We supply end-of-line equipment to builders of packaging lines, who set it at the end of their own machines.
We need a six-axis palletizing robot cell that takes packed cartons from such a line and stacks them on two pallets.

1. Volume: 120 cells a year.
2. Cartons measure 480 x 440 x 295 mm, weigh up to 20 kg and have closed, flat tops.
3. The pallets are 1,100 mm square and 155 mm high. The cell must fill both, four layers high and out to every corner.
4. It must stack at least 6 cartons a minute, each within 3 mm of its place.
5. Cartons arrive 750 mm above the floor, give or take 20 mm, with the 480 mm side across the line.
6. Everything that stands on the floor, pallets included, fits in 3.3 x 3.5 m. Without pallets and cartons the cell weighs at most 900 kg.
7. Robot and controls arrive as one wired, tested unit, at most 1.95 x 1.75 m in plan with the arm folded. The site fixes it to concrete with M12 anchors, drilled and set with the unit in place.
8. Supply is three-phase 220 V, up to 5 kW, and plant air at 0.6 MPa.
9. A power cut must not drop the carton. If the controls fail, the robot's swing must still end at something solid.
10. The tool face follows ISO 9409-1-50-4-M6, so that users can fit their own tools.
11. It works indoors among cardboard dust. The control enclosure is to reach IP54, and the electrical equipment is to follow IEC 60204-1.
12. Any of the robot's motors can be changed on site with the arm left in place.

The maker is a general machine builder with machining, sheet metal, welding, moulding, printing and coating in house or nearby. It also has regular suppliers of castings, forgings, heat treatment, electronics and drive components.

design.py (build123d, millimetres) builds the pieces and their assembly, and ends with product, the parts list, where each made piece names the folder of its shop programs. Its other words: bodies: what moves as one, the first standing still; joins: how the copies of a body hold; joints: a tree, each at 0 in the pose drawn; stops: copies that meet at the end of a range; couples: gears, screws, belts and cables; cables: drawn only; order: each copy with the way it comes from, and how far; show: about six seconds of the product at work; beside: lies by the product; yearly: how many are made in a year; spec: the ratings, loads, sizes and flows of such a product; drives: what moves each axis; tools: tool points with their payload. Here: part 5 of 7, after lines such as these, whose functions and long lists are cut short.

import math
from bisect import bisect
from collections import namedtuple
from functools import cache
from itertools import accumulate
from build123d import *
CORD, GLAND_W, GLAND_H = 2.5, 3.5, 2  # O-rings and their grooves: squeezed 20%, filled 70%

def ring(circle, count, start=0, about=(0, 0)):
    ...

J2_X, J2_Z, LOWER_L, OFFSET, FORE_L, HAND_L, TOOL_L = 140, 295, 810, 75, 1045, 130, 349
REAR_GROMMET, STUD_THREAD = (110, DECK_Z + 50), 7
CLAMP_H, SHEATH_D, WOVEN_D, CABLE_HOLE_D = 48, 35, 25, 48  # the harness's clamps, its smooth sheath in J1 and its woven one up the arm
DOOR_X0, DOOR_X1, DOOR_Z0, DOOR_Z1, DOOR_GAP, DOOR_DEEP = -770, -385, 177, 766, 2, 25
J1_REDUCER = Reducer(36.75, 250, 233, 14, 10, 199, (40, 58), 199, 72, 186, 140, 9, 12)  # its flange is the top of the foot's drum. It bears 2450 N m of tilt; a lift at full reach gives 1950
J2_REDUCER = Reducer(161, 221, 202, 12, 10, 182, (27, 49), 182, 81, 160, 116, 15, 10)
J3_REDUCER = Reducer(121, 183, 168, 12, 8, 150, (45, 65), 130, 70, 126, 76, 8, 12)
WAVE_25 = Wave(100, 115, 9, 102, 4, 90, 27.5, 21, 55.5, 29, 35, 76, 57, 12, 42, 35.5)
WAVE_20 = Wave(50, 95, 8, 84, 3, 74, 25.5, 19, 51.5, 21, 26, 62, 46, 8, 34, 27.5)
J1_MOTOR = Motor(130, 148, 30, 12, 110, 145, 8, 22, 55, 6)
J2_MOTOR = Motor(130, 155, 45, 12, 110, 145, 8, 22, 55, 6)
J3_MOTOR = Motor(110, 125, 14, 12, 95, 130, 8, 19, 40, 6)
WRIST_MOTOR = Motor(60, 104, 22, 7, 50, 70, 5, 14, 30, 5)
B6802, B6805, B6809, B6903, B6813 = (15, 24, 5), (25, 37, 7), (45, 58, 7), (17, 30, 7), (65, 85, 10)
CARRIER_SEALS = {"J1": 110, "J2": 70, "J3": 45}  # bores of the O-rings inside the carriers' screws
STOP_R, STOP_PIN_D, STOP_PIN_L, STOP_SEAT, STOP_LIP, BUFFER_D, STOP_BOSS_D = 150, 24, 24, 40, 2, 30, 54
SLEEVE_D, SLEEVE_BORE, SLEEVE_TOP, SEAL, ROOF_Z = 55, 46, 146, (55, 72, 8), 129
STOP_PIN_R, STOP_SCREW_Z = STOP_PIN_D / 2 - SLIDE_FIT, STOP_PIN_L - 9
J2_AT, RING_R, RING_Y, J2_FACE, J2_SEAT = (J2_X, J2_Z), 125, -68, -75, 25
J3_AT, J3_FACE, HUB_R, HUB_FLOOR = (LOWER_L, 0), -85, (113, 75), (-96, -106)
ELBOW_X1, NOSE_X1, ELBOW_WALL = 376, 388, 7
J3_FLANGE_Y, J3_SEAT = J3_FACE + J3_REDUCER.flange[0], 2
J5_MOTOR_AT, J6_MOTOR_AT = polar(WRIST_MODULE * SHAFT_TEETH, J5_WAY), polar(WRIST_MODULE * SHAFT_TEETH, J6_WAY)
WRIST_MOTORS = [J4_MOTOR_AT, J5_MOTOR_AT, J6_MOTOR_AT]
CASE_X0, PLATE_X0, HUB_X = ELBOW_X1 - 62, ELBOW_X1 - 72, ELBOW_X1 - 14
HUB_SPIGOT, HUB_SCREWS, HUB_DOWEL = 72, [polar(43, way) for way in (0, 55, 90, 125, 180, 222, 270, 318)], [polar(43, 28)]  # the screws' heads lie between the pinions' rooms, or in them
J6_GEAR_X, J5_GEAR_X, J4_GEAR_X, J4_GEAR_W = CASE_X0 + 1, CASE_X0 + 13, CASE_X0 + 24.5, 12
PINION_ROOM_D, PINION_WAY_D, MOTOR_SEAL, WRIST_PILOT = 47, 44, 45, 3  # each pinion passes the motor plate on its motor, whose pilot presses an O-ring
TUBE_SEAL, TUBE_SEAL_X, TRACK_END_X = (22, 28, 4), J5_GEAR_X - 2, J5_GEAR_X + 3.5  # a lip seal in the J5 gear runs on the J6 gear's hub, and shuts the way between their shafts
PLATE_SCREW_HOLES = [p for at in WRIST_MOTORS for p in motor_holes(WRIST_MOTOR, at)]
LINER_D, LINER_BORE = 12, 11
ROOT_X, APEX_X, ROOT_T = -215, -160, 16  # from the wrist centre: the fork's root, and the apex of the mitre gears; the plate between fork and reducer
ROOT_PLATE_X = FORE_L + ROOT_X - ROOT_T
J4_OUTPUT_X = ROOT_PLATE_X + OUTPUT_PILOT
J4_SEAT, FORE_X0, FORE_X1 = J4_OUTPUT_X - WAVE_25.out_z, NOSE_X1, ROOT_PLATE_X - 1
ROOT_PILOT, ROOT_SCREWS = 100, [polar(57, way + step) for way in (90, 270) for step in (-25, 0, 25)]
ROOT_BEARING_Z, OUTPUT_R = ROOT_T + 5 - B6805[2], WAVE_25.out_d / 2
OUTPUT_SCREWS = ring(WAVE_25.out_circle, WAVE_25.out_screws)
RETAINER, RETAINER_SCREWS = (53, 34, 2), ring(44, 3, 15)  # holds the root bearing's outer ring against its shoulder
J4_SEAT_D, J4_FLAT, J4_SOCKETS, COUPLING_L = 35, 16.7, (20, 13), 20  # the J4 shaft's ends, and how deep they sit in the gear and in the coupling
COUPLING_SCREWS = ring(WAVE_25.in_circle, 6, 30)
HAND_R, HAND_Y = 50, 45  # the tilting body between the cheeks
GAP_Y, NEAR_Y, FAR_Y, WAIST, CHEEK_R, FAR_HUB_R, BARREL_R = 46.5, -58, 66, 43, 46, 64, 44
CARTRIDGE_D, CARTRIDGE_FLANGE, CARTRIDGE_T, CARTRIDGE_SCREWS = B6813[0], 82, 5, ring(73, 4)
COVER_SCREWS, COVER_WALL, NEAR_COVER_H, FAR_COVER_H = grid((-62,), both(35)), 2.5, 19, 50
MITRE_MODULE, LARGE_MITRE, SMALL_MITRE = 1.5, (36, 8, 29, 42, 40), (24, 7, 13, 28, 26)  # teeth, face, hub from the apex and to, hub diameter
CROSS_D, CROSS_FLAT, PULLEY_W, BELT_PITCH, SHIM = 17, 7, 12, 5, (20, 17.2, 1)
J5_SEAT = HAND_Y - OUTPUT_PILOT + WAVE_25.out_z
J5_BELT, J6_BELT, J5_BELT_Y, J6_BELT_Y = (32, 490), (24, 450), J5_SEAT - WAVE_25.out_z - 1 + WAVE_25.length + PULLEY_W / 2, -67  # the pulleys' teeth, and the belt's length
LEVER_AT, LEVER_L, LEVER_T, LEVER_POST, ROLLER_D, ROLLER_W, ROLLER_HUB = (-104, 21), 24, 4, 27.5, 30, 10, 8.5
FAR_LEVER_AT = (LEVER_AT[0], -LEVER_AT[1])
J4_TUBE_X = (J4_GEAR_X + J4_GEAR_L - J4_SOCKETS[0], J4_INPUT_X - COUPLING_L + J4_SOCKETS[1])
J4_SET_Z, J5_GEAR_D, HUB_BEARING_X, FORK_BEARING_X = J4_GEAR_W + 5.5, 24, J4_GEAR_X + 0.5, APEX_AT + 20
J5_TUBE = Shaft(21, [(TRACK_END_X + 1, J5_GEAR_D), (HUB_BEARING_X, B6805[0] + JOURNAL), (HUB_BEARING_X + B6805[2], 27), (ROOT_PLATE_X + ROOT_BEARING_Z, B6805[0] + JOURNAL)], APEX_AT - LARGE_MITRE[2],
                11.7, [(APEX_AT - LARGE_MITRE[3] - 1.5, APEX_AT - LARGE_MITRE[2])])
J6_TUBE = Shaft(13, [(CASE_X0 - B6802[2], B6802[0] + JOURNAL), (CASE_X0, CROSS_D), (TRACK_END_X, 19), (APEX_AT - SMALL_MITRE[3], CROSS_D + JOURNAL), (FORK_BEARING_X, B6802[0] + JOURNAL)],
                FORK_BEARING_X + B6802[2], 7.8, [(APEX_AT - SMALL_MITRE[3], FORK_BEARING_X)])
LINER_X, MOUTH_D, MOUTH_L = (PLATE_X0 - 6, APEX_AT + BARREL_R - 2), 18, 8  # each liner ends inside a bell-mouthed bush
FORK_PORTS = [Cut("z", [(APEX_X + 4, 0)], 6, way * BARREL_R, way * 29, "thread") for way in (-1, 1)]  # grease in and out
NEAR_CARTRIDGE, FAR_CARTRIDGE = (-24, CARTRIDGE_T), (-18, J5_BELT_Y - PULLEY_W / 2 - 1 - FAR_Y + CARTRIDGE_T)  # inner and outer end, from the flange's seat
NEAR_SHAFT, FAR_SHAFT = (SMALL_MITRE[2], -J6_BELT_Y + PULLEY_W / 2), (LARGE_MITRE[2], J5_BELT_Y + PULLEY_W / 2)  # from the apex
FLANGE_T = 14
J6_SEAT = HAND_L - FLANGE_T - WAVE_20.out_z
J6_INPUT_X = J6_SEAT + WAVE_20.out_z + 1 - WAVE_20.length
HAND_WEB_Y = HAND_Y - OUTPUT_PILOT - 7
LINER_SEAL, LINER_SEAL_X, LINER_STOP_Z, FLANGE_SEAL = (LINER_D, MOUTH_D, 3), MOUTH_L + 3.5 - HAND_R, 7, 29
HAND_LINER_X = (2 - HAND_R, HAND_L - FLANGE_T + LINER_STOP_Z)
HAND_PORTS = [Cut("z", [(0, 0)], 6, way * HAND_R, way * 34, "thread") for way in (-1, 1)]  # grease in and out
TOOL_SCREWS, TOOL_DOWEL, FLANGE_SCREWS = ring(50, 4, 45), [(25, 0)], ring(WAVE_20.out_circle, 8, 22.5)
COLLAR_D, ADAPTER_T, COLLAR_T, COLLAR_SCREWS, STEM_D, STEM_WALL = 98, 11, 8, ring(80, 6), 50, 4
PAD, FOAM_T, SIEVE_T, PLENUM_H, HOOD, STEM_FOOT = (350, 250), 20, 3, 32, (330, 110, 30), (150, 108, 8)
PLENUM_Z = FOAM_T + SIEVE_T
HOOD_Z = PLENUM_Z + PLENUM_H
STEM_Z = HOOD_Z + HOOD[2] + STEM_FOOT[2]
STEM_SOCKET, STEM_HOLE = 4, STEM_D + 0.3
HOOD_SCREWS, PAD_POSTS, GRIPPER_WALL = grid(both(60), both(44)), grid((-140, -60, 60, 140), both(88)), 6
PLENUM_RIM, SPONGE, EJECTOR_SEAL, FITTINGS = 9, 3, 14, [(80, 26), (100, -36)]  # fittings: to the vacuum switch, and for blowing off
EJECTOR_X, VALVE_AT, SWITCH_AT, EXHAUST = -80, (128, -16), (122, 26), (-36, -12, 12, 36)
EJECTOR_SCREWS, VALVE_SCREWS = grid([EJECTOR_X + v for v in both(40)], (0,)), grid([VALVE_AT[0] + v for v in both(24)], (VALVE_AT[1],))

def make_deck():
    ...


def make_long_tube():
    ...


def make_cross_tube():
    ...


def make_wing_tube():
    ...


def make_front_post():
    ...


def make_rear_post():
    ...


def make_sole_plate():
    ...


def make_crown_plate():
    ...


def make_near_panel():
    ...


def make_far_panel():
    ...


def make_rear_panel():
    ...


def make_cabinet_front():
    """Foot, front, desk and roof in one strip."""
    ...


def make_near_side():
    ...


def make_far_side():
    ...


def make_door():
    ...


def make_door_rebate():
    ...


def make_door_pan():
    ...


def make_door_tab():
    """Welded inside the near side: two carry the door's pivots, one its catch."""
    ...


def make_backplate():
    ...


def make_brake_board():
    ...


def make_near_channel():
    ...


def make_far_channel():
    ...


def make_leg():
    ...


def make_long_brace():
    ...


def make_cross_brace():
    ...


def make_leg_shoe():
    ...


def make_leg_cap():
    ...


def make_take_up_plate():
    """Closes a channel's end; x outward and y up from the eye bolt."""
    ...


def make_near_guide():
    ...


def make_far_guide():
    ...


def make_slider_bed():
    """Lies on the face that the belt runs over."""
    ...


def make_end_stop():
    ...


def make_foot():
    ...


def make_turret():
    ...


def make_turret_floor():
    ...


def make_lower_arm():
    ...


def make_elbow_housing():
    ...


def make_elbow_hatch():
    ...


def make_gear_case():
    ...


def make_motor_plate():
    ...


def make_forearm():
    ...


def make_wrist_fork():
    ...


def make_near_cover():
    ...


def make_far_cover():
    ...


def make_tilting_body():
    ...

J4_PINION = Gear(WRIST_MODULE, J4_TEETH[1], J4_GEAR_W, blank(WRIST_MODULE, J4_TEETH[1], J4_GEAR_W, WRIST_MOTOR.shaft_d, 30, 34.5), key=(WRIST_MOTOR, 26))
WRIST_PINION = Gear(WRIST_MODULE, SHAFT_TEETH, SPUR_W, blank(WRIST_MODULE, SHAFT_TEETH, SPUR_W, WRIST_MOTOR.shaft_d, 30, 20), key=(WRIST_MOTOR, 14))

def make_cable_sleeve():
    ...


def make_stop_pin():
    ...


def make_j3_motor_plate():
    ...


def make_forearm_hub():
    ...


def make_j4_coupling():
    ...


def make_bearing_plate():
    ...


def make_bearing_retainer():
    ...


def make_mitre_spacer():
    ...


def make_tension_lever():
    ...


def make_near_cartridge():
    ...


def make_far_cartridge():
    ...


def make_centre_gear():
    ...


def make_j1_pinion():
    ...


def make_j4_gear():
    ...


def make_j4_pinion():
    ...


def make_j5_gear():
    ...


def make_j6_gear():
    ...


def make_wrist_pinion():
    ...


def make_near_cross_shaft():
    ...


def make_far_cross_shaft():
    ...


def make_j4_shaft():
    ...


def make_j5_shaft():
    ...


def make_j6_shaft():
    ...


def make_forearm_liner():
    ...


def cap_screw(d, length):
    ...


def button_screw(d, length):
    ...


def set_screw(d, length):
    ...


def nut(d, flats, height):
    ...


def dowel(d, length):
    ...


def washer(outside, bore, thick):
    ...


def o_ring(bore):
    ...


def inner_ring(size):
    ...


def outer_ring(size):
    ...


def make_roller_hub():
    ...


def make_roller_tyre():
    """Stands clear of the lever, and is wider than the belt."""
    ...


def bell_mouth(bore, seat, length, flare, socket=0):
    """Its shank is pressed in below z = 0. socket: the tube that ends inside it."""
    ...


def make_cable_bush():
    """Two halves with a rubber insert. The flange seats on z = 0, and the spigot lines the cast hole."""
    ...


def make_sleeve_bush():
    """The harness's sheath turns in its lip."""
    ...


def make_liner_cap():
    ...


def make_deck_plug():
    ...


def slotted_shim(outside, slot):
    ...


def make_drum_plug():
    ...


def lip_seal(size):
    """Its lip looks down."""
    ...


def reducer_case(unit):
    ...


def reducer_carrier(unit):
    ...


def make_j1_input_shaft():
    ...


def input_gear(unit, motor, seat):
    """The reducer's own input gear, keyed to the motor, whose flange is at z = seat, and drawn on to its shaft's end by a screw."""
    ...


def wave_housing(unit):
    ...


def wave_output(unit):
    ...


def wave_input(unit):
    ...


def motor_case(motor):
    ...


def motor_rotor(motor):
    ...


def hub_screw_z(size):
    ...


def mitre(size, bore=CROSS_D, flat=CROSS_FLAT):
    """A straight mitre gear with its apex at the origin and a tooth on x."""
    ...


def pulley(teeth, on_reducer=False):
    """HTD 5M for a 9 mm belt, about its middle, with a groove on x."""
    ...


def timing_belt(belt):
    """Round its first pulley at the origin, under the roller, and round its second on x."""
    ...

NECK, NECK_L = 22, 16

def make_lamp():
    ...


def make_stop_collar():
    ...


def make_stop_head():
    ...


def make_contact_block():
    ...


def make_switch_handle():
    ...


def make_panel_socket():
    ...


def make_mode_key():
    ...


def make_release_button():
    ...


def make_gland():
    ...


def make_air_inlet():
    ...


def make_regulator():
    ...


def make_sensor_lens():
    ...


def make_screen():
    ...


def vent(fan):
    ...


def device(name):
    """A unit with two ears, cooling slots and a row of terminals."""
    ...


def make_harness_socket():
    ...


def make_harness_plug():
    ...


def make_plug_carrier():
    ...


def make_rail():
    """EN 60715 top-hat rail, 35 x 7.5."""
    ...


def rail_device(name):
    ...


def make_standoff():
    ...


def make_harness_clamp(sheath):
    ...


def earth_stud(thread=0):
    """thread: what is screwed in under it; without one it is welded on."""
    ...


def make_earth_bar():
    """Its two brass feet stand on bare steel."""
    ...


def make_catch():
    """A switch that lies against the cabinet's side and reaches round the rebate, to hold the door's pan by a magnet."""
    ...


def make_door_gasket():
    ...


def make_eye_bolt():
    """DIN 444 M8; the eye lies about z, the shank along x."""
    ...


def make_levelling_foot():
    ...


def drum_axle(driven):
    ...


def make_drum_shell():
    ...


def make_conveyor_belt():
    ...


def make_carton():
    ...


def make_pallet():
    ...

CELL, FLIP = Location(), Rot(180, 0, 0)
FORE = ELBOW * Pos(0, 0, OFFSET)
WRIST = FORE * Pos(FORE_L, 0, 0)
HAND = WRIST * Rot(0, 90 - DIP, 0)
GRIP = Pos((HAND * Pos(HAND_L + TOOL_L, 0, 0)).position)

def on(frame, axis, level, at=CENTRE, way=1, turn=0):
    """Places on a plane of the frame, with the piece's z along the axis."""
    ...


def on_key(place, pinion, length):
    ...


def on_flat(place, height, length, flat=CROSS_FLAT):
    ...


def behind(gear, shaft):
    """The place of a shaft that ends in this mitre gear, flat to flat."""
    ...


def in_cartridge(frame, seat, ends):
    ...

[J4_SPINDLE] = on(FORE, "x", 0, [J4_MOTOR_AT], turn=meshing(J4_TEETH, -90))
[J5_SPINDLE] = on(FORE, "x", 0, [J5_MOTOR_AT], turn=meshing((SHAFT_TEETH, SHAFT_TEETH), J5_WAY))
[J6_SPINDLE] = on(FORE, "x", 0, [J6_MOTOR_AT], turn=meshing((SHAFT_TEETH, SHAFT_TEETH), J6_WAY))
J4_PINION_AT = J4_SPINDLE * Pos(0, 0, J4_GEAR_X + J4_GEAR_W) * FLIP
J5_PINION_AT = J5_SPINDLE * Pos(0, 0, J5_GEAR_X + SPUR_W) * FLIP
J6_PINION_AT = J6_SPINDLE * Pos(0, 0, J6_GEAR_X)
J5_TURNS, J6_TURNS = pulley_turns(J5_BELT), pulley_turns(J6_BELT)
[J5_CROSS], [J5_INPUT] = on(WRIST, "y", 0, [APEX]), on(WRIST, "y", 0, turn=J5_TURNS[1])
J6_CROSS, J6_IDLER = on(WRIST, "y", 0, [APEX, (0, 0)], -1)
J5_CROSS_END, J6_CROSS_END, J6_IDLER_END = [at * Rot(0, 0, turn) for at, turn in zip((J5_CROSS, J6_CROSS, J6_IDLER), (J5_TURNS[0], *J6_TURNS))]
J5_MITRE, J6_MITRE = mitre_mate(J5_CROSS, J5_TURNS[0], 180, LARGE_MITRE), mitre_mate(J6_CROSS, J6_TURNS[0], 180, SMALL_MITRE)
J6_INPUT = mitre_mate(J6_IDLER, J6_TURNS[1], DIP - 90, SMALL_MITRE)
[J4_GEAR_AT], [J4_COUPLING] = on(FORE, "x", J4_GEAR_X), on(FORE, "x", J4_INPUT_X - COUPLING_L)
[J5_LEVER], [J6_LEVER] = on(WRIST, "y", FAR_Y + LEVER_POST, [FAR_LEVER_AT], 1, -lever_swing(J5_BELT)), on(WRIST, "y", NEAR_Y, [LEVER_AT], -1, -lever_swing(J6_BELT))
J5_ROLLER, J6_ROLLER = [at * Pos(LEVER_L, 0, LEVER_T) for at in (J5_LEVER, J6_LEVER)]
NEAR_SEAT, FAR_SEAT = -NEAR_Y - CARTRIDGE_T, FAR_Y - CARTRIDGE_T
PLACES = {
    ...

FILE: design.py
    "J6 motor": on(FORE, "x", PLATE_X0, [J6_MOTOR_AT], -1),
    "J4 motor rotor": [J4_SPINDLE * Pos(0, 0, PLATE_X0) * FLIP],
    "J5 motor rotor": [J5_SPINDLE * Pos(0, 0, PLATE_X0) * FLIP],
    "J6 motor rotor": [J6_SPINDLE * Pos(0, 0, PLATE_X0) * FLIP],
    "Wrist motor screw": on(FORE, "x", PLATE_X0 - WRIST_MOTOR.flange_t, PLATE_SCREW_HOLES, -1),
    "Wrist motor O-ring": on(FORE, "x", PLATE_X0 + WRIST_PILOT + 1, WRIST_MOTORS),
    "J4 pinion": [J4_PINION_AT],
    "J5 pinion": [J5_PINION_AT],
    "J6 pinion": [J6_PINION_AT],
    "J4 set screw": on_key(J4_PINION_AT, J4_PINION, 6),
    "J5 set screw": on_key(J5_PINION_AT, WRIST_PINION, 6),
    "J6 set screw": on_key(J6_PINION_AT, WRIST_PINION, 6),
    "J4 reducer housing": on(FORE, "x", J4_SEAT),
    "J4 reducer output": on(FORE, "x", J4_SEAT),
    "J4 reducer input": on(FORE, "x", J4_SEAT, turn=30),
    "J4 housing screw": on(FORE, "x", J4_SEAT + WAVE_25.flange_t, ring(WAVE_25.circle, 12)),
    "J4 gear": [J4_GEAR_AT],
    "J4 gear screw": on_flat(J4_GEAR_AT, J4_SET_Z, 6, J4_FLAT),
    "J4 shaft": on(FORE, "x", J4_TUBE_X[0]),
    "J4 coupling": [J4_COUPLING],
    "J4 coupling screw": on(J4_COUPLING, "z", COUPLING_L - 4, COUPLING_SCREWS, -1),
    "J4 coupling set screw": on_flat(J4_COUPLING, J4_SOCKETS[1] / 2, 8, J4_FLAT),
    "J4 bearing outer": on(FORE, "x", HUB_X),
    "J4 bearing inner": on(FORE, "x", HUB_X),
    # Forearm and its shafts
    "Forearm hub": on(FORE, "x", HUB_X),
    "J4 output screw": on(FORE, "x", J4_OUTPUT_X + 7, OUTPUT_SCREWS),
    "Hub screw": on(FORE, "x", ELBOW_X1, HUB_SCREWS, -1),
    "Forearm dowel": on(FORE, "x", FORE_X0 - 8, HUB_DOWEL),
    "Forearm": [FORE],
    "Bearing plate": on(FORE, "x", ROOT_PLATE_X),
    "Bearing retainer": on(WRIST, "x", ROOT_X + 5),
    "Retainer screw": on(WRIST, "x", ROOT_X + 5 + RETAINER[2], RETAINER_SCREWS),
    "J5 shaft": [behind(J5_MITRE, J5_TUBE)],
    "J6 shaft": [behind(J6_MITRE, J6_TUBE)],
    "J5 gear": on(FORE, "x", J5_GEAR_X),
    "J6 gear": on(FORE, "x", J6_GEAR_X),
    "Tube seal": on(FORE, "x", TUBE_SEAL_X),
    "Forearm liner": on(FORE, "x", LINER_X[0]),
    "Liner cap": on(FORE, "x", LINER_X[0]),
    "Hub bearing outer": on(FORE, "x", HUB_BEARING_X),
    "Hub bearing inner": on(FORE, "x", HUB_BEARING_X),
    "Root bearing outer": on(FORE, "x", ROOT_PLATE_X + ROOT_BEARING_Z),
    "Root bearing inner": on(FORE, "x", ROOT_PLATE_X + ROOT_BEARING_Z),
    "Plate bearing outer": on(FORE, "x", CASE_X0 - B6802[2]),
    "Plate bearing inner": on(FORE, "x", CASE_X0 - B6802[2]),
    "Fork bearing outer": on(FORE, "x", FORK_BEARING_X),
    "Fork bearing inner": on(FORE, "x", FORK_BEARING_X),
    "Mitre spacer": on(WRIST, "x", ROOT_X + 5),
    "J5 shaft mitre": [J5_MITRE],
    "J6 shaft mitre": [J6_MITRE],
    "J5 shaft set screw": on_flat(J5_MITRE, hub_screw_z(LARGE_MITRE), 8, J5_TUBE.flat),
    "J6 shaft set screw": on_flat(J6_MITRE, hub_screw_z(SMALL_MITRE), 5, J6_TUBE.flat),
    # Wrist fork and J5
    "Wrist fork": [WRIST],
    "Fork screw": on(WRIST, "x", ROOT_X + 12, ROOT_SCREWS),
    "Fork plug": [at for cut in FORK_PORTS for at in on(WRIST, "z", cut.top - math.copysign(1, cut.top), cut.at, math.copysign(1, cut.top))],
    "Fork bush": on(WRIST, "x", APEX_X + BARREL_R),
    "Far cartridge": [J5_CROSS * Pos(0, 0, FAR_SEAT)],
    "Root cartridge": [J6_CROSS * Pos(0, 0, NEAR_SEAT)],
    "Wrist cartridge": [J6_IDLER * Pos(0, 0, NEAR_SEAT)],
    "Far cartridge screw": on(J5_CROSS, "z", FAR_Y, CARTRIDGE_SCREWS),
    "Near cartridge screw": on(J6_CROSS, "z", -NEAR_Y, CARTRIDGE_SCREWS) + on(J6_IDLER, "z", -NEAR_Y, CARTRIDGE_SCREWS),
    "Far bearing outer": in_cartridge(J5_CROSS, FAR_SEAT, FAR_CARTRIDGE),
    "Far bearing inner": in_cartridge(J5_CROSS, FAR_SEAT, FAR_CARTRIDGE),
    "Near bearing outer": in_cartridge(J6_CROSS, NEAR_SEAT, NEAR_CARTRIDGE),
    "Near bearing inner": in_cartridge(J6_CROSS, NEAR_SEAT, NEAR_CARTRIDGE),
    "Idler bearing outer": in_cartridge(J6_IDLER, NEAR_SEAT, NEAR_CARTRIDGE),
    "Idler bearing inner": in_cartridge(J6_IDLER, NEAR_SEAT, NEAR_CARTRIDGE),
    "J5 cross shaft": on(J5_CROSS, "z", FAR_SHAFT[0], turn=J5_TURNS[0]),
    "J6 cross shaft": on(J6_CROSS, "z", NEAR_SHAFT[0], turn=J6_TURNS[0]),
    "J6 idler shaft": on(J6_IDLER, "z", NEAR_SHAFT[0], turn=J6_TURNS[1]),
    "J5 cross mitre": on(J5_CROSS, "z", 0, turn=J5_TURNS[0]),
    "J6 cross mitre": on(J6_CROSS, "z", 0, turn=J6_TURNS[0]),
    "J6 idler mitre": on(J6_IDLER, "z", 0, turn=J6_TURNS[1]),
    "J5 cross pulley": on(J5_CROSS, "z", J5_BELT_Y, turn=J5_TURNS[0]),

    "J5 input pulley": [J5_INPUT * Pos(0, 0, J5_BELT_Y)],
    "J5 pulley screw": on(J5_INPUT, "z", J5_BELT_Y, ring(WAVE_25.in_circle, 6)),
    "J6 cross pulley": on(J6_CROSS, "z", -J6_BELT_Y, turn=J6_TURNS[0]),
    "J6 idler pulley": on(J6_IDLER, "z", -J6_BELT_Y, turn=J6_TURNS[1]),
    "J5 belt": on(J5_CROSS, "z", J5_BELT_Y),
    "J6 belt": on(J6_CROSS, "z", -J6_BELT_Y),
    "J5 mitre shim": on(J5_CROSS, "z", LARGE_MITRE[3]),
    "J6 mitre shim": on(J6_CROSS, "z", SMALL_MITRE[3]),
    "Idler mitre shim": on(J6_IDLER, "z", SMALL_MITRE[3]),
    "J5 mitre set screw": on_flat(J5_CROSS_END, hub_screw_z(LARGE_MITRE), 8),
    "J6 mitre set screw": on_flat(J6_CROSS_END, hub_screw_z(SMALL_MITRE), 6),
    "Idler mitre set screw": on_flat(J6_IDLER_END, hub_screw_z(SMALL_MITRE), 6),
    "J5 pulley set screw": on_flat(J5_CROSS_END, J5_BELT_Y, 8),
    "J6 pulley set screw": on_flat(J6_CROSS_END, -J6_BELT_Y, 8),
    "Idler pulley set screw": on_flat(J6_IDLER_END, -J6_BELT_Y, 8),
    "Lever post": on(WRIST, "y", FAR_Y, [FAR_LEVER_AT]),
    "Tension lever": [J5_LEVER, J6_LEVER],
    "J5 lever screw": on(J5_LEVER, "z", LEVER_T),
    "J6 lever screw": on(J6_LEVER, "z", LEVER_T),
    "Roller screw": [at * Pos(0, 0, ROLLER_HUB) for at in (J5_ROLLER, J6_ROLLER)],
    "J5 roller inner": [J5_ROLLER],
    "J5 roller outer": [J5_ROLLER],
    "J6 roller inner": [J6_ROLLER],
    "J6 roller outer": [J6_ROLLER],
    "J5 reducer housing": on(WRIST, "y", J5_SEAT, way=-1),
    "J5 reducer output": on(HAND, "y", J5_SEAT, way=-1),
    "J5 reducer input": [J5_INPUT * Pos(0, 0, J5_SEAT) * FLIP],
    "J5 housing screw": on(WRIST, "y", J5_SEAT, ring(WAVE_25.circle, 12)),
    "Near cover": on(WRIST, "y", NEAR_Y, way=-1),
    "Far cover": on(WRIST, "y", FAR_Y),
    "Near cover screw": on(WRIST, "y", NEAR_Y - 4, COVER_SCREWS, -1),
    "Far cover screw": on(WRIST, "y", FAR_Y + 4, COVER_SCREWS),
    # Tilting body and J6
    "Tilting body": [HAND],
    "Trunnion bearing outer": on(HAND, "y", -HAND_Y),
    "Trunnion bearing inner": on(HAND, "y", -HAND_Y),
    "J5 output screw": on(HAND, "y", HAND_WEB_Y, OUTPUT_SCREWS, -1),
    "Hand plug": [at for cut in HAND_PORTS for at in on(HAND, "z", cut.top - math.copysign(1, cut.top), cut.at, math.copysign(1, cut.top))],
    "Hand bush": on(HAND, "x", -HAND_R, way=-1),
    "J6 reducer housing": on(HAND, "x", J6_SEAT),
    "J6 reducer output": on(HAND, "x", J6_SEAT, turn=22.5),
    "J6 reducer input": [J6_INPUT * Pos(0, 0, J6_SEAT)],
    "J6 housing screw": on(HAND, "x", J6_SEAT + WAVE_20.flange_t, ring(WAVE_20.circle, 12)),
    "J6 input shaft": [J6_INPUT * Pos(0, 0, SMALL_MITRE[2])],
    "J6 input screw": on(J6_INPUT, "z", J6_INPUT_X - 5, ring(WAVE_20.in_circle, 6), -1),
    "J6 input mitre": [J6_INPUT],
    "J6 input set screw": on_flat(J6_INPUT, hub_screw_z(SMALL_MITRE), 5, J6_TUBE.flat),
    "Liner seal": on(HAND, "x", LINER_SEAL_X, way=-1),
    "Wrist liner": on(HAND, "x", HAND_LINER_X[0]),
    "Tool flange": on(HAND, "x", HAND_L - FLANGE_T),
    "Flange O-ring": on(HAND, "x", HAND_L - FLANGE_T + 1),
    "Flange screw": on(HAND, "x", HAND_L - FLANGE_T + 7, FLANGE_SCREWS),
    # Gripper
    "Tool adapter": on(HAND, "x", HAND_L),
    "Adapter screw": on(HAND, "x", HAND_L + 4.5, TOOL_SCREWS),
    "Tool dowel": on(HAND, "x", HAND_L - 10, TOOL_DOWEL),
    "Stem collar": on(HAND, "x", HAND_L + ADAPTER_T),
    "Collar screw": on(HAND, "x", HAND_L + ADAPTER_T + COLLAR_T, COLLAR_SCREWS),
    "Stem": on(GRIP, "z", STEM_Z - STEM_SOCKET),
    "Stem foot": on(GRIP, "z", STEM_Z - STEM_FOOT[2]),
    "Hood screw": on(GRIP, "z", STEM_Z, HOOD_SCREWS),
    "Ejector hood": on(GRIP, "z", HOOD_Z),
    "Plenum": on(GRIP, "z", PLENUM_Z),
    "Sieve plate": on(GRIP, "z", FOAM_T),
    "Sieve screw": on(GRIP, "z", FOAM_T, PAD_POSTS, -1),
    "Rim seal": on(GRIP, "z", PLENUM_Z + (GLAND_H - SPONGE) / 2),
    "Ejector O-ring": on(GRIP, "z", HOOD_Z - 1, [(EJECTOR_X, 0)]),
    "Foam pad": [GRIP],
    "Ejector": on(GRIP, "z", HOOD_Z, [(EJECTOR_X, 0)]),
    "Ejector screw": on(GRIP, "z", HOOD_Z + 8, EJECTOR_SCREWS),
    "Vacuum fitting": on(GRIP, "z", HOOD_Z, FITTINGS),
    "Valve": on(GRIP, "z", HOOD_Z + HOOD[2], [VALVE_AT]),
    "Valve screw": on(GRIP, "z", HOOD_Z + HOOD[2] + 6, VALVE_SCREWS),
    "Vacuum switch": on(GRIP, "z", HOOD_Z + HOOD[2], [SWITCH_AT]),
}

if __name__ == "__main__":
    assembly = Compound(children=[
        *[at * make_deck() for at in PLACES["Deck"]],  # Deck
        *[at * make_long_tube() for at in PLACES["Long tube"]],  # Long tube
        *[at * make_cross_tube() for at in PLACES["Cross tube"]],  # Cross tube
        *[at * make_wing_tube() for at in PLACES["Wing tube"]],  # Wing tube
        *[at * make_deck_plug() for at in PLACES["Deck plug"]],  # Deck plug
        *[at * make_sole_plate() for at in PLACES["Sole plate"]],  # Sole plate
        *[at * make_front_post() for at in PLACES["Front post"]],  # Front post
        *[at * make_rear_post() for at in PLACES["Rear post"]],  # Rear post
        *[at * make_crown_plate() for at in PLACES["Crown plate"]],  # Crown plate
        *[at * cap_screw(16, 50) for at in PLACES["Sole bolt"]],  # Sole bolt
        *[at * nut(16, 24, 13) for at in PLACES["Sole nut"]],  # Sole nut
        *[at * make_near_panel() for at in PLACES["Near panel"]],  # Near panel
        *[at * make_far_panel() for at in PLACES["Far panel"]],  # Far panel
        *[at * make_rear_panel() for at in PLACES["Rear panel"]],  # Rear panel
        *[at * button_screw(8, 10) for at in PLACES["Near panel screw"]],  # Near panel screw
        *[at * button_screw(8, 10) for at in PLACES["Far panel screw"]],  # Far panel screw
        *[at * button_screw(8, 10) for at in PLACES["Rear panel screw"]],  # Rear panel screw
        *[at * make_gland() for at in PLACES["Mains gland"]],  # Mains gland
        *[at * make_gland() for at in PLACES["Conveyor gland"]],  # Conveyor gland
        *[at * nut(25, 32, 6) for at in PLACES["Mains gland nut"]],  # Mains gland nut
        *[at * nut(25, 32, 6) for at in PLACES["Conveyor gland nut"]],  # Conveyor gland nut
        *[at * make_air_inlet() for at in PLACES["Air inlet"]],  # Air inlet
        *[at * make_regulator() for at in PLACES["Filter regulator"]],  # Filter regulator
        *[at * make_harness_clamp(SHEATH_D) for at in PLACES["Base clamp"]],  # Base clamp
        *[at * make_harness_socket() for at in PLACES["Harness socket"]],  # Harness socket
        *[at * make_harness_plug() for at in PLACES["Harness plug"]],  # Harness plug
        *[at * cap_screw(5, 12) for at in PLACES["Socket screw"]],  # Socket screw
        *[at * device("Braking resistor") for at in PLACES["Braking resistor"]],  # Braking resistor
        *[at * cap_screw(5, 12) for at in PLACES["Resistor screw"]],  # Resistor screw
        *[at * make_earth_bar() for at in PLACES["Earth bar"]],  # Earth bar
        *[at * cap_screw(6, 25) for at in PLACES["Earth bar screw"]],  # Earth bar screw
        *[at * earth_stud() for at in PLACES["Near panel earth"]],  # Near panel earth
        *[at * earth_stud() for at in PLACES["Far panel earth"]],  # Far panel earth
        *[at * earth_stud() for at in PLACES["Rear panel earth"]],  # Rear panel earth
        *[at * earth_stud() for at in PLACES["Shell earth"]],  # Shell earth
        *[at * earth_stud() for at in PLACES["Door earth"]],  # Door earth
        *[at * make_cabinet_front() for at in PLACES["Cabinet front"]],  # Cabinet front
        *[at * make_near_side() for at in PLACES["Near side"]],  # Near side
        *[at * make_far_side() for at in PLACES["Far side"]],  # Far side
        *[at * make_door_rebate() for at in PLACES["Door rebate"]],  # Door rebate
        *[at * make_door_gasket() for at in PLACES["Door gasket"]],  # Door gasket
        *[at * make_door_tab() for at in PLACES["Door tab"]],  # Door tab
        *[at * make_door() for at in PLACES["Door"]],  # Door
        *[at * make_door_pan() for at in PLACES["Door pan"]],  # Door pan
        *[at * washer(12, 6.4, DOOR_GAP) for at in PLACES["Door washer"]],  # Door washer
        *[at * cap_screw(6, 16) for at in PLACES["Lower pivot"]],  # Lower pivot
        *[at * cap_screw(6, 16) for at in PLACES["Upper pivot"]],  # Upper pivot
        *[at * make_catch() for at in PLACES["Door switch"]],  # Door switch
        *[at * cap_screw(6, 16) for at in PLACES["Switch screw"]],  # Switch screw
        *[at * button_screw(8, 10) for at in PLACES["Near seam screw"]],  # Near seam screw
        *[at * button_screw(8, 10) for at in PLACES["Far seam screw"]],  # Far seam screw
        *[at * button_screw(8, 10) for at in PLACES["Cabinet screw"]],  # Cabinet screw
        *[at * make_screen() for at in PLACES["Touchscreen"]],  # Touchscreen
        *[at * cap_screw(4, 8) for at in PLACES["Screen screw"]],  # Screen screw
        *[at * make_lamp() for at in PLACES["Red lamp"]],  # Red lamp
        *[at * make_lamp() for at in PLACES["Green lamp"]],  # Green lamp
        *[at * nut(NECK, 30, 6) for at in PLACES["Lamp nut"]],  # Lamp nut
        *[at * make_stop_collar() for at in PLACES["Stop collar"]],  # Stop collar
        *[at * make_stop_head() for at in PLACES["Stop head"]],  # Stop head
        *[at * make_contact_block() for at in PLACES["Stop contacts"]],  # Stop contacts
        *[at * make_switch_handle() for at in PLACES["Main switch handle"]],  # Main switch handle
        *[at * make_contact_block() for at in PLACES["Main switch"]],  # Main switch
        *[at * make_panel_socket() for at in PLACES["Gate socket"]],  # Gate socket
        *[at * make_panel_socket() for at in PLACES["Pendant socket"]],  # Pendant socket
        *[at * nut(NECK, 30, 6) for at in PLACES["Socket nut"]],  # Socket nut
        *[at * make_mode_key() for at in PLACES["Mode key"]],  # Mode key
        *[at * make_release_button() for at in PLACES["Release button"]],  # Release button
        *[at * make_contact_block() for at in PLACES["Service contacts"]],  # Service contacts
        *[at * vent(False) for at in PLACES["Exit filter"]],  # Exit filter
        *[at * cap_screw(4, 10) for at in PLACES["Exit filter screw"]],  # Exit filter screw
        *[at * vent(True) for at in PLACES["Filter fan"]],  # Filter fan
        *[at * cap_screw(4, 10) for at in PLACES["Filter fan screw"]],  # Filter fan screw
        *[at * make_backplate() for at in PLACES["Backplate"]],  # Backplate
        *[at * button_screw(8, 16) for at in PLACES["Backplate foot screw"]],  # Backplate foot screw
        *[at * button_screw(8, 16) for at in PLACES["Backplate post screw"]],  # Backplate post screw
        *[at * device("Mains filter") for at in PLACES["Mains filter"]],  # Mains filter
        *[at * device("Power supply") for at in PLACES["Power supply"]],  # Power supply
        *[at * device("Battery box") for at in PLACES["Battery box"]],  # Battery box
        *[at * device("Large drive") for at in PLACES["Large drive"]],  # Large drive
        *[at * device("Small drive") for at in PLACES["Small drive"]],  # Small drive
        *[at * device("Controller") for at in PLACES["Controller"]],  # Controller
        *[at * cap_screw(5, 8) for at in PLACES["Device screw"]],  # Device screw
        *[at * make_rail() for at in PLACES["Rail"]],  # Rail
        *[at * cap_screw(5, 6) for at in PLACES["Rail screw"]],  # Rail screw
        *[at * rail_device("Breaker") for at in PLACES["Breaker"]],  # Breaker
        *[at * rail_device("Contactor") for at in PLACES["Contactor"]],  # Contactor
        *[at * rail_device("Branch breaker") for at in PLACES["Branch breaker"]],  # Branch breaker
        *[at * rail_device("Safety relay") for at in PLACES["Safety relay"]],  # Safety relay
        *[at * rail_device("Terminal row") for at in PLACES["Terminal row"]],  # Terminal row
        *[at * rail_device("Supply breaker") for at in PLACES["Supply breaker"]],  # Supply breaker
        *[at * rail_device("Earth terminals") for at in PLACES["Earth terminals"]],  # Earth terminals
        *[at * make_standoff() for at in PLACES["Board standoff"]],  # Board standoff
        *[at * make_brake_board() for at in PLACES["Brake board"]],  # Brake board
        *[at * cap_screw(3, 6) for at in PLACES["Board screw"]],  # Board screw
        *[at * make_near_channel() for at in PLACES["Near channel"]],  # Near channel
        *[at * make_far_channel() for at in PLACES["Far channel"]],  # Far channel
        *[at * make_leg() for at in PLACES["Leg"]],  # Leg
        *[at * make_leg_cap() for at in PLACES["Leg cap"]],  # Leg cap
        *[at * make_leg_shoe() for at in PLACES["Leg shoe"]],  # Leg shoe
        *[at * make_long_brace() for at in PLACES["Long brace"]],  # Long brace
        *[at * make_cross_brace() for at in PLACES["Cross brace"]],  # Cross brace
        *[at * make_levelling_foot() for at in PLACES["Levelling foot"]],  # Levelling foot
        *[at * nut(16, 24, 8) for at in PLACES["Foot lock nut"]],  # Foot lock nut
        *[at * make_take_up_plate() for at in PLACES["Take-up plate"]],  # Take-up plate
        *[at * make_eye_bolt() for at in PLACES["Eye bolt"]],  # Eye bolt
        *[at * nut(8, 13, 6.8) for at in PLACES["Take-up nut"]],  # Take-up nut
        *[at * button_screw(8, 30) for at in PLACES["Idler screw"]],  # Idler screw
        *[at * cap_screw(5, 16) for at in PLACES["Axle stop screw"]],  # Axle stop screw
        *[at * make_near_guide() for at in PLACES["Near guide"]],  # Near guide
        *[at * make_far_guide() for at in PLACES["Far guide"]],  # Far guide
        *[at * make_slider_bed() for at in PLACES["Slider bed"]],  # Slider bed
        *[at * make_end_stop() for at in PLACES["End stop"]],  # End stop
        *[at * slotted_shim(16, 8.4) for at in PLACES["Guide shim"]],  # Guide shim
        *[at * slotted_shim(16, 8.4) for at in PLACES["Axle shim"]],  # Axle shim
        *[at * slotted_shim(10, 5.3) for at in PLACES["Stop shim"]],  # Stop shim
        *[at * button_screw(8, 20) for at in PLACES["Near guide screw"]],  # Near guide screw
        *[at * button_screw(8, 20) for at in PLACES["Far guide screw"]],  # Far guide screw
        *[at * nut(8, 13, 6.8) for at in PLACES["Near guide nut"]],  # Near guide nut
        *[at * nut(8, 13, 6.8) for at in PLACES["Far guide nut"]],  # Far guide nut
        *[at * drum_axle(True) for at in PLACES["Drum motor axle"]],  # Drum motor axle
        *[at * make_drum_shell() for at in PLACES["Drum motor shell"]],  # Drum motor shell
        *[at * make_drum_plug() for at in PLACES["Drum plug"]],  # Drum plug
        *[at * drum_axle(False) for at in PLACES["Idler axle"]],  # Idler axle
        *[at * make_drum_shell() for at in PLACES["Idler shell"]],  # Idler shell
        *[at * make_conveyor_belt() for at in PLACES["Conveyor belt"]],  # Conveyor belt
        *[at * make_sensor_lens() for at in PLACES["Sensor lens"]],  # Sensor lens
        *[at * make_contact_block() for at in PLACES["Carton sensor"]],  # Carton sensor
        *[at * make_pallet() for at in PLACES["Pallet"]],  # Pallet
        *[at * make_carton() for at in PLACES["Carton"]],  # Carton
        *[at * make_foot() for at in PLACES["Foot"]],  # Foot
        *[at * cap_screw(16, 45) for at in PLACES["Foot bolt"]],  # Foot bolt
        *[at * dowel(12, 40) for at in PLACES["Foot dowel"]],  # Foot dowel
        *[at * set_screw(10, 10) for at in PLACES["Foot drain plug"]],  # Foot drain plug
        *[at * make_cable_sleeve() for at in PLACES["Cable sleeve"]],  # Cable sleeve
        *[at * make_sleeve_bush() for at in PLACES["Sleeve bush"]],  # Sleeve bush
        *[at * reducer_carrier(J1_REDUCER) for at in PLACES["J1 reducer carrier"]],  # J1 reducer carrier
        *[at * reducer_case(J1_REDUCER) for at in PLACES["J1 reducer case"]],  # J1 reducer case
        *[at * make_j1_input_shaft() for at in PLACES["J1 reducer input"]],  # J1 reducer input
        *[at * o_ring(CARRIER_SEALS["J1"]) for at in PLACES["J1 carrier O-ring"]],  # J1 carrier O-ring
        *[at * o_ring(J1_REDUCER.spigot_d) for at in PLACES["J1 case O-ring"]],  # J1 case O-ring
        *[at * cap_screw(12, 30) for at in PLACES["J1 carrier screw"]],  # J1 carrier screw
        *[at * cap_screw(10, 25) for at in PLACES["J1 case screw"]],  # J1 case screw
        *[at * make_turret_floor() for at in PLACES["Turret floor"]],  # Turret floor
        *[at * cap_screw(8, 16) for at in PLACES["Floor screw"]],  # Floor screw
        *[at * dowel(8, 24) for at in PLACES["Floor dowel"]],  # Floor dowel
        *[at * make_stop_pin() for at in PLACES["J1 stop pin"]],  # J1 stop pin
        *[at * washer(BUFFER_D, 2 * STOP_PIN_R, STOP_PIN_L - STOP_LIP) for at in PLACES["Stop buffer"]],  # Stop buffer
        *[at * cap_screw(8, 65) for at in PLACES["Stop pin screw"]],  # Stop pin screw
        *[at * make_centre_gear() for at in PLACES["Centre gear"]],  # Centre gear
        *[at * cap_screw(6, 16) for at in PLACES["Centre gear screw"]],  # Centre gear screw
        *[at * make_turret() for at in PLACES["Turret"]],  # Turret
        *[at * lip_seal(SEAL) for at in PLACES["Sleeve seal"]],  # Sleeve seal
        *[at * make_harness_clamp(SHEATH_D) for at in PLACES["Turret clamp"]],  # Turret clamp
        *[at * make_harness_clamp(WOVEN_D) for at in PLACES["Ring clamp"]],  # Ring clamp
        *[at * earth_stud(STUD_THREAD) for at in PLACES["Turret earth"]],  # Turret earth
        *[at * set_screw(8, 10) for at in PLACES["J1 fill plug"]],  # J1 fill plug
        *[at * set_screw(8, 10) for at in PLACES["Drain plug"]],  # Drain plug
        *[at * motor_case(J1_MOTOR) for at in PLACES["J1 motor"]],  # J1 motor
        *[at * motor_rotor(J1_MOTOR) for at in PLACES["J1 motor rotor"]],  # J1 motor rotor
        *[at * cap_screw(8, 25) for at in PLACES["J1 motor screw"]],  # J1 motor screw
        *[at * o_ring(J1_MOTOR.pilot_d) for at in PLACES["J1 O-ring"]],  # J1 O-ring
        *[at * make_j1_pinion() for at in PLACES["J1 pinion"]],  # J1 pinion
        *[at * set_screw(4, 8) for at in PLACES["J1 set screw"]],  # J1 set screw
        *[at * reducer_case(J2_REDUCER) for at in PLACES["J2 reducer case"]],  # J2 reducer case
        *[at * reducer_carrier(J2_REDUCER) for at in PLACES["J2 reducer carrier"]],  # J2 reducer carrier
        *[at * input_gear(J2_REDUCER, J2_MOTOR, J2_SEAT - J2_FACE) for at in PLACES["J2 reducer input"]],  # J2 reducer input
        *[at * cap_screw(10, 40) for at in PLACES["J2 case screw"]],  # J2 case screw
        *[at * cap_screw(10, 35) for at in PLACES["J2 carrier screw"]],  # J2 carrier screw
        *[at * o_ring(J2_REDUCER.spigot_d) for at in PLACES["J2 case O-ring"]],  # J2 case O-ring
        *[at * o_ring(CARRIER_SEALS["J2"]) for at in PLACES["J2 carrier O-ring"]],  # J2 carrier O-ring
        *[at * set_screw(8, 10) for at in PLACES["J2 vent plug"]],  # J2 vent plug
        *[at * motor_case(J2_MOTOR) for at in PLACES["J2 motor"]],  # J2 motor
        *[at * motor_rotor(J2_MOTOR) for at in PLACES["J2 motor rotor"]],  # J2 motor rotor
        *[at * washer(10, 6.4, 1) for at in PLACES["J2 lock washer"]],  # J2 lock washer
        *[at * cap_screw(6, 45) for at in PLACES["J2 draw screw"]],  # J2 draw screw
        *[at * cap_screw(8, 20) for at in PLACES["J2 motor screw"]],  # J2 motor screw
        *[at * o_ring(J2_MOTOR.pilot_d) for at in PLACES["J2 O-ring"]],  # J2 O-ring
        *[at * make_lower_arm() for at in PLACES["Lower arm"]],  # Lower arm
        *[at * set_screw(10, 10) for at in PLACES["Grease plug"]],  # Grease plug
        *[at * make_cable_bush() for at in PLACES["Arm bush"]],  # Arm bush
        *[at * cap_screw(6, 20) for at in PLACES["Arm bush screw"]],  # Arm bush screw
        *[at * earth_stud(STUD_THREAD) for at in PLACES["Arm earth"]],  # Arm earth
        *[at * reducer_carrier(J3_REDUCER) for at in PLACES["J3 reducer carrier"]],  # J3 reducer carrier
        *[at * reducer_case(J3_REDUCER) for at in PLACES["J3 reducer case"]],  # J3 reducer case
        *[at * input_gear(J3_REDUCER, J3_MOTOR, J3_SEAT - J3_FACE) for at in PLACES["J3 reducer input"]],  # J3 reducer input
        *[at * cap_screw(12, 35) for at in PLACES["J3 carrier screw"]],  # J3 carrier screw
        *[at * cap_screw(8, 50) for at in PLACES["J3 case screw"]],  # J3 case screw
        *[at * make_j3_motor_plate() for at in PLACES["J3 motor plate"]],  # J3 motor plate
        *[at * o_ring(CARRIER_SEALS["J3"]) for at in PLACES["J3 carrier O-ring"]],  # J3 carrier O-ring
        *[at * o_ring(J3_REDUCER.spigot_d) for at in PLACES["J3 case O-ring"]],  # J3 case O-ring
        *[at * set_screw(6, 8) for at in PLACES["J3 vent plug"]],  # J3 vent plug
        *[at * earth_stud(STUD_THREAD) for at in PLACES["Elbow earth"]],  # Elbow earth
        *[at * motor_case(J3_MOTOR) for at in PLACES["J3 motor"]],  # J3 motor
        *[at * motor_rotor(J3_MOTOR) for at in PLACES["J3 motor rotor"]],  # J3 motor rotor
        *[at * washer(10, 6.4, 1) for at in PLACES["J3 lock washer"]],  # J3 lock washer
        *[at * cap_screw(6, 45) for at in PLACES["J3 draw screw"]],  # J3 draw screw
        *[at * cap_screw(8, 20) for at in PLACES["J3 motor screw"]],  # J3 motor screw
        *[at * o_ring(J3_MOTOR.pilot_d) for at in PLACES["J3 O-ring"]],  # J3 O-ring
        *[at * make_elbow_housing() for at in PLACES["Elbow housing"]],  # Elbow housing
        *[at * make_cable_bush() for at in PLACES["Elbow bush"]],  # Elbow bush
        *[at * cap_screw(6, 25) for at in PLACES["Elbow bush screw"]],  # Elbow bush screw
        *[at * make_elbow_hatch() for at in PLACES["Elbow hatch"]],  # Elbow hatch
        *[at * button_screw(4, 12) for at in PLACES["Hatch screw"]],  # Hatch screw
        *[at * make_plug_carrier() for at in PLACES["Plug carrier"]],  # Plug carrier
        *[at * button_screw(4, 10) for at in PLACES["Plug carrier screw"]],  # Plug carrier screw
        *[at * earth_stud() for at in PLACES["Hatch earth"]],  # Hatch earth
        *[at * make_gear_case() for at in PLACES["Gear case"]],  # Gear case
        *[at * cap_screw(6, 25) for at in PLACES["Gear case screw"]],  # Gear case screw
        *[at * dowel(6, 20) for at in PLACES["Gear case dowel"]],  # Gear case dowel
        *[at * set_screw(6, 8) for at in PLACES["Gear case plug"]],  # Gear case plug
        *[at * make_motor_plate() for at in PLACES["Motor plate"]],  # Motor plate
        *[at * cap_screw(5, 20) for at in PLACES["Motor plate screw"]],  # Motor plate screw
        *[at * dowel(6, 16) for at in PLACES["Motor plate dowel"]],  # Motor plate dowel
        *[at * motor_case(WRIST_MOTOR) for at in PLACES["J4 motor"]],  # J4 motor
        *[at * motor_case(WRIST_MOTOR) for at in PLACES["J5 motor"]],  # J5 motor
        *[at * motor_case(WRIST_MOTOR) for at in PLACES["J6 motor"]],  # J6 motor
        *[at * motor_rotor(WRIST_MOTOR) for at in PLACES["J4 motor rotor"]],  # J4 motor rotor
        *[at * motor_rotor(WRIST_MOTOR) for at in PLACES["J5 motor rotor"]],  # J5 motor rotor
        *[at * motor_rotor(WRIST_MOTOR) for at in PLACES["J6 motor rotor"]],  # J6 motor rotor
        *[at * cap_screw(5, 16) for at in PLACES["Wrist motor screw"]],  # Wrist motor screw
        *[at * o_ring(MOTOR_SEAL) for at in PLACES["Wrist motor O-ring"]],  # Wrist motor O-ring
        *[at * make_j4_pinion() for at in PLACES["J4 pinion"]],  # J4 pinion
        *[at * make_wrist_pinion() for at in PLACES["J5 pinion"]],  # J5 pinion
        *[at * make_wrist_pinion() for at in PLACES["J6 pinion"]],  # J6 pinion
        *[at * set_screw(4, 6) for at in PLACES["J4 set screw"]],  # J4 set screw
        *[at * set_screw(4, 6) for at in PLACES["J5 set screw"]],  # J5 set screw
        *[at * set_screw(4, 6) for at in PLACES["J6 set screw"]],  # J6 set screw
        *[at * wave_housing(WAVE_25) for at in PLACES["J4 reducer housing"]],  # J4 reducer housing
        *[at * wave_output(WAVE_25) for at in PLACES["J4 reducer output"]],  # J4 reducer output
        *[at * wave_input(WAVE_25) for at in PLACES["J4 reducer input"]],  # J4 reducer input
        *[at * cap_screw(4, 16) for at in PLACES["J4 housing screw"]],  # J4 housing screw
        *[at * make_j4_gear() for at in PLACES["J4 gear"]],  # J4 gear
        *[at * set_screw(4, 6) for at in PLACES["J4 gear screw"]],  # J4 gear screw
        *[at * make_j4_shaft() for at in PLACES["J4 shaft"]],  # J4 shaft
        *[at * make_j4_coupling() for at in PLACES["J4 coupling"]],  # J4 coupling
        *[at * cap_screw(3, 8) for at in PLACES["J4 coupling screw"]],  # J4 coupling screw
        *[at * set_screw(4, 8) for at in PLACES["J4 coupling set screw"]],  # J4 coupling set screw
        *[at * outer_ring(B6809) for at in PLACES["J4 bearing outer"]],  # J4 bearing outer
        *[at * inner_ring(B6809) for at in PLACES["J4 bearing inner"]],  # J4 bearing inner
        *[at * make_forearm_hub() for at in PLACES["Forearm hub"]],  # Forearm hub
        *[at * cap_screw(4, 12) for at in PLACES["J4 output screw"]],  # J4 output screw
        *[at * cap_screw(6, 25) for at in PLACES["Hub screw"]],  # Hub screw
        *[at * dowel(5, 16) for at in PLACES["Forearm dowel"]],  # Forearm dowel
        *[at * make_forearm() for at in PLACES["Forearm"]],  # Forearm
        *[at * make_bearing_plate() for at in PLACES["Bearing plate"]],  # Bearing plate
        *[at * make_bearing_retainer() for at in PLACES["Bearing retainer"]],  # Bearing retainer
        *[at * cap_screw(3, 8) for at in PLACES["Retainer screw"]],  # Retainer screw
        *[at * make_j5_shaft() for at in PLACES["J5 shaft"]],  # J5 shaft
        *[at * make_j6_shaft() for at in PLACES["J6 shaft"]],  # J6 shaft
        *[at * make_j5_gear() for at in PLACES["J5 gear"]],  # J5 gear
        *[at * make_j6_gear() for at in PLACES["J6 gear"]],  # J6 gear
        *[at * lip_seal(TUBE_SEAL) for at in PLACES["Tube seal"]],  # Tube seal
        *[at * make_forearm_liner() for at in PLACES["Forearm liner"]],  # Forearm liner
        *[at * make_liner_cap() for at in PLACES["Liner cap"]],  # Liner cap
        *[at * outer_ring(B6805) for at in PLACES["Hub bearing outer"]],  # Hub bearing outer
        *[at * inner_ring(B6805) for at in PLACES["Hub bearing inner"]],  # Hub bearing inner
        *[at * outer_ring(B6805) for at in PLACES["Root bearing outer"]],  # Root bearing outer
        *[at * inner_ring(B6805) for at in PLACES["Root bearing inner"]],  # Root bearing inner
        *[at * outer_ring(B6802) for at in PLACES["Plate bearing outer"]],  # Plate bearing outer
        *[at * inner_ring(B6802) for at in PLACES["Plate bearing inner"]],  # Plate bearing inner
        *[at * outer_ring(B6802) for at in PLACES["Fork bearing outer"]],  # Fork bearing outer
        *[at * inner_ring(B6802) for at in PLACES["Fork bearing inner"]],  # Fork bearing inner
        *[at * make_mitre_spacer() for at in PLACES["Mitre spacer"]],  # Mitre spacer
        *[at * mitre(LARGE_MITRE, B6805[0], J5_TUBE.flat) for at in PLACES["J5 shaft mitre"]],  # J5 shaft mitre
        *[at * mitre(SMALL_MITRE, CROSS_D, J6_TUBE.flat) for at in PLACES["J6 shaft mitre"]],  # J6 shaft mitre
        *[at * set_screw(4, 8) for at in PLACES["J5 shaft set screw"]],  # J5 shaft set screw
        *[at * set_screw(4, 5) for at in PLACES["J6 shaft set screw"]],  # J6 shaft set screw
        *[at * make_wrist_fork() for at in PLACES["Wrist fork"]],  # Wrist fork
        *[at * cap_screw(6, 25) for at in PLACES["Fork screw"]],  # Fork screw
        *[at * set_screw(6, 8) for at in PLACES["Fork plug"]],  # Fork plug
        *[at * bell_mouth(LINER_BORE, MOUTH_D, MOUTH_L, 6, LINER_D) for at in PLACES["Fork bush"]],  # Fork bush
        *[at * make_far_cartridge() for at in PLACES["Far cartridge"]],  # Far cartridge

        *[at * make_near_cartridge() for at in PLACES["Root cartridge"]],  # Root cartridge
        *[at * make_near_cartridge() for at in PLACES["Wrist cartridge"]],  # Wrist cartridge
        *[at * cap_screw(4, 10) for at in PLACES["Far cartridge screw"]],  # Far cartridge screw
        *[at * cap_screw(4, 10) for at in PLACES["Near cartridge screw"]],  # Near cartridge screw
        *[at * outer_ring(B6903) for at in PLACES["Far bearing outer"]],  # Far bearing outer
        *[at * inner_ring(B6903) for at in PLACES["Far bearing inner"]],  # Far bearing inner
        *[at * outer_ring(B6903) for at in PLACES["Near bearing outer"]],  # Near bearing outer
        *[at * inner_ring(B6903) for at in PLACES["Near bearing inner"]],  # Near bearing inner
        *[at * outer_ring(B6903) for at in PLACES["Idler bearing outer"]],  # Idler bearing outer
        *[at * inner_ring(B6903) for at in PLACES["Idler bearing inner"]],  # Idler bearing inner
        *[at * make_far_cross_shaft() for at in PLACES["J5 cross shaft"]],  # J5 cross shaft
        *[at * make_near_cross_shaft() for at in PLACES["J6 cross shaft"]],  # J6 cross shaft
        *[at * make_near_cross_shaft() for at in PLACES["J6 idler shaft"]],  # J6 idler shaft
        *[at * mitre(LARGE_MITRE) for at in PLACES["J5 cross mitre"]],  # J5 cross mitre
        *[at * mitre(SMALL_MITRE) for at in PLACES["J6 cross mitre"]],  # J6 cross mitre
        *[at * mitre(SMALL_MITRE) for at in PLACES["J6 idler mitre"]],  # J6 idler mitre
        *[at * pulley(J5_BELT[0]) for at in PLACES["J5 cross pulley"]],  # J5 cross pulley
        *[at * pulley(J5_BELT[0], True) for at in PLACES["J5 input pulley"]],  # J5 input pulley
        *[at * cap_screw(3, 10) for at in PLACES["J5 pulley screw"]],  # J5 pulley screw
        *[at * pulley(J6_BELT[0]) for at in PLACES["J6 cross pulley"]],  # J6 cross pulley
        *[at * pulley(J6_BELT[0]) for at in PLACES["J6 idler pulley"]],  # J6 idler pulley
        *[at * timing_belt(J5_BELT) for at in PLACES["J5 belt"]],  # J5 belt
        *[at * timing_belt(J6_BELT) for at in PLACES["J6 belt"]],  # J6 belt
        *[at * washer(*SHIM) for at in PLACES["J5 mitre shim"]],  # J5 mitre shim
        *[at * washer(*SHIM) for at in PLACES["J6 mitre shim"]],  # J6 mitre shim
        *[at * washer(*SHIM) for at in PLACES["Idler mitre shim"]],  # Idler mitre shim
        *[at * set_screw(4, 8) for at in PLACES["J5 mitre set screw"]],  # J5 mitre set screw
        *[at * set_screw(4, 6) for at in PLACES["J6 mitre set screw"]],  # J6 mitre set screw
        *[at * set_screw(4, 6) for at in PLACES["Idler mitre set screw"]],  # Idler mitre set screw
        *[at * set_screw(4, 8) for at in PLACES["J5 pulley set screw"]],  # J5 pulley set screw
        *[at * set_screw(4, 8) for at in PLACES["J6 pulley set screw"]],  # J6 pulley set screw
        *[at * set_screw(4, 8) for at in PLACES["Idler pulley set screw"]],  # Idler pulley set screw
        *[at * washer(12, 5.3, LEVER_POST) for at in PLACES["Lever post"]],  # Lever post
        *[at * make_tension_lever() for at in PLACES["Tension lever"]],  # Tension lever
        *[at * cap_screw(5, 40) for at in PLACES["J5 lever screw"]],  # J5 lever screw
        *[at * cap_screw(5, 12) for at in PLACES["J6 lever screw"]],  # J6 lever screw
        *[at * button_screw(5, 12) for at in PLACES["Roller screw"]],  # Roller screw
        *[at * make_roller_hub() for at in PLACES["J5 roller inner"]],  # J5 roller inner
        *[at * make_roller_tyre() for at in PLACES["J5 roller outer"]],  # J5 roller outer
        *[at * make_roller_hub() for at in PLACES["J6 roller inner"]],  # J6 roller inner
        *[at * make_roller_tyre() for at in PLACES["J6 roller outer"]],  # J6 roller outer
        *[at * wave_housing(WAVE_25) for at in PLACES["J5 reducer housing"]],  # J5 reducer housing
        *[at * wave_output(WAVE_25) for at in PLACES["J5 reducer output"]],  # J5 reducer output
        *[at * wave_input(WAVE_25) for at in PLACES["J5 reducer input"]],  # J5 reducer input
        *[at * cap_screw(4, 16) for at in PLACES["J5 housing screw"]],  # J5 housing screw
        *[at * make_near_cover() for at in PLACES["Near cover"]],  # Near cover
        *[at * make_far_cover() for at in PLACES["Far cover"]],  # Far cover
        *[at * cap_screw(4, 12) for at in PLACES["Near cover screw"]],  # Near cover screw
        *[at * cap_screw(4, 12) for at in PLACES["Far cover screw"]],  # Far cover screw
        *[at * make_tilting_body() for at in PLACES["Tilting body"]],  # Tilting body
        *[at * outer_ring(B6813) for at in PLACES["Trunnion bearing outer"]],  # Trunnion bearing outer
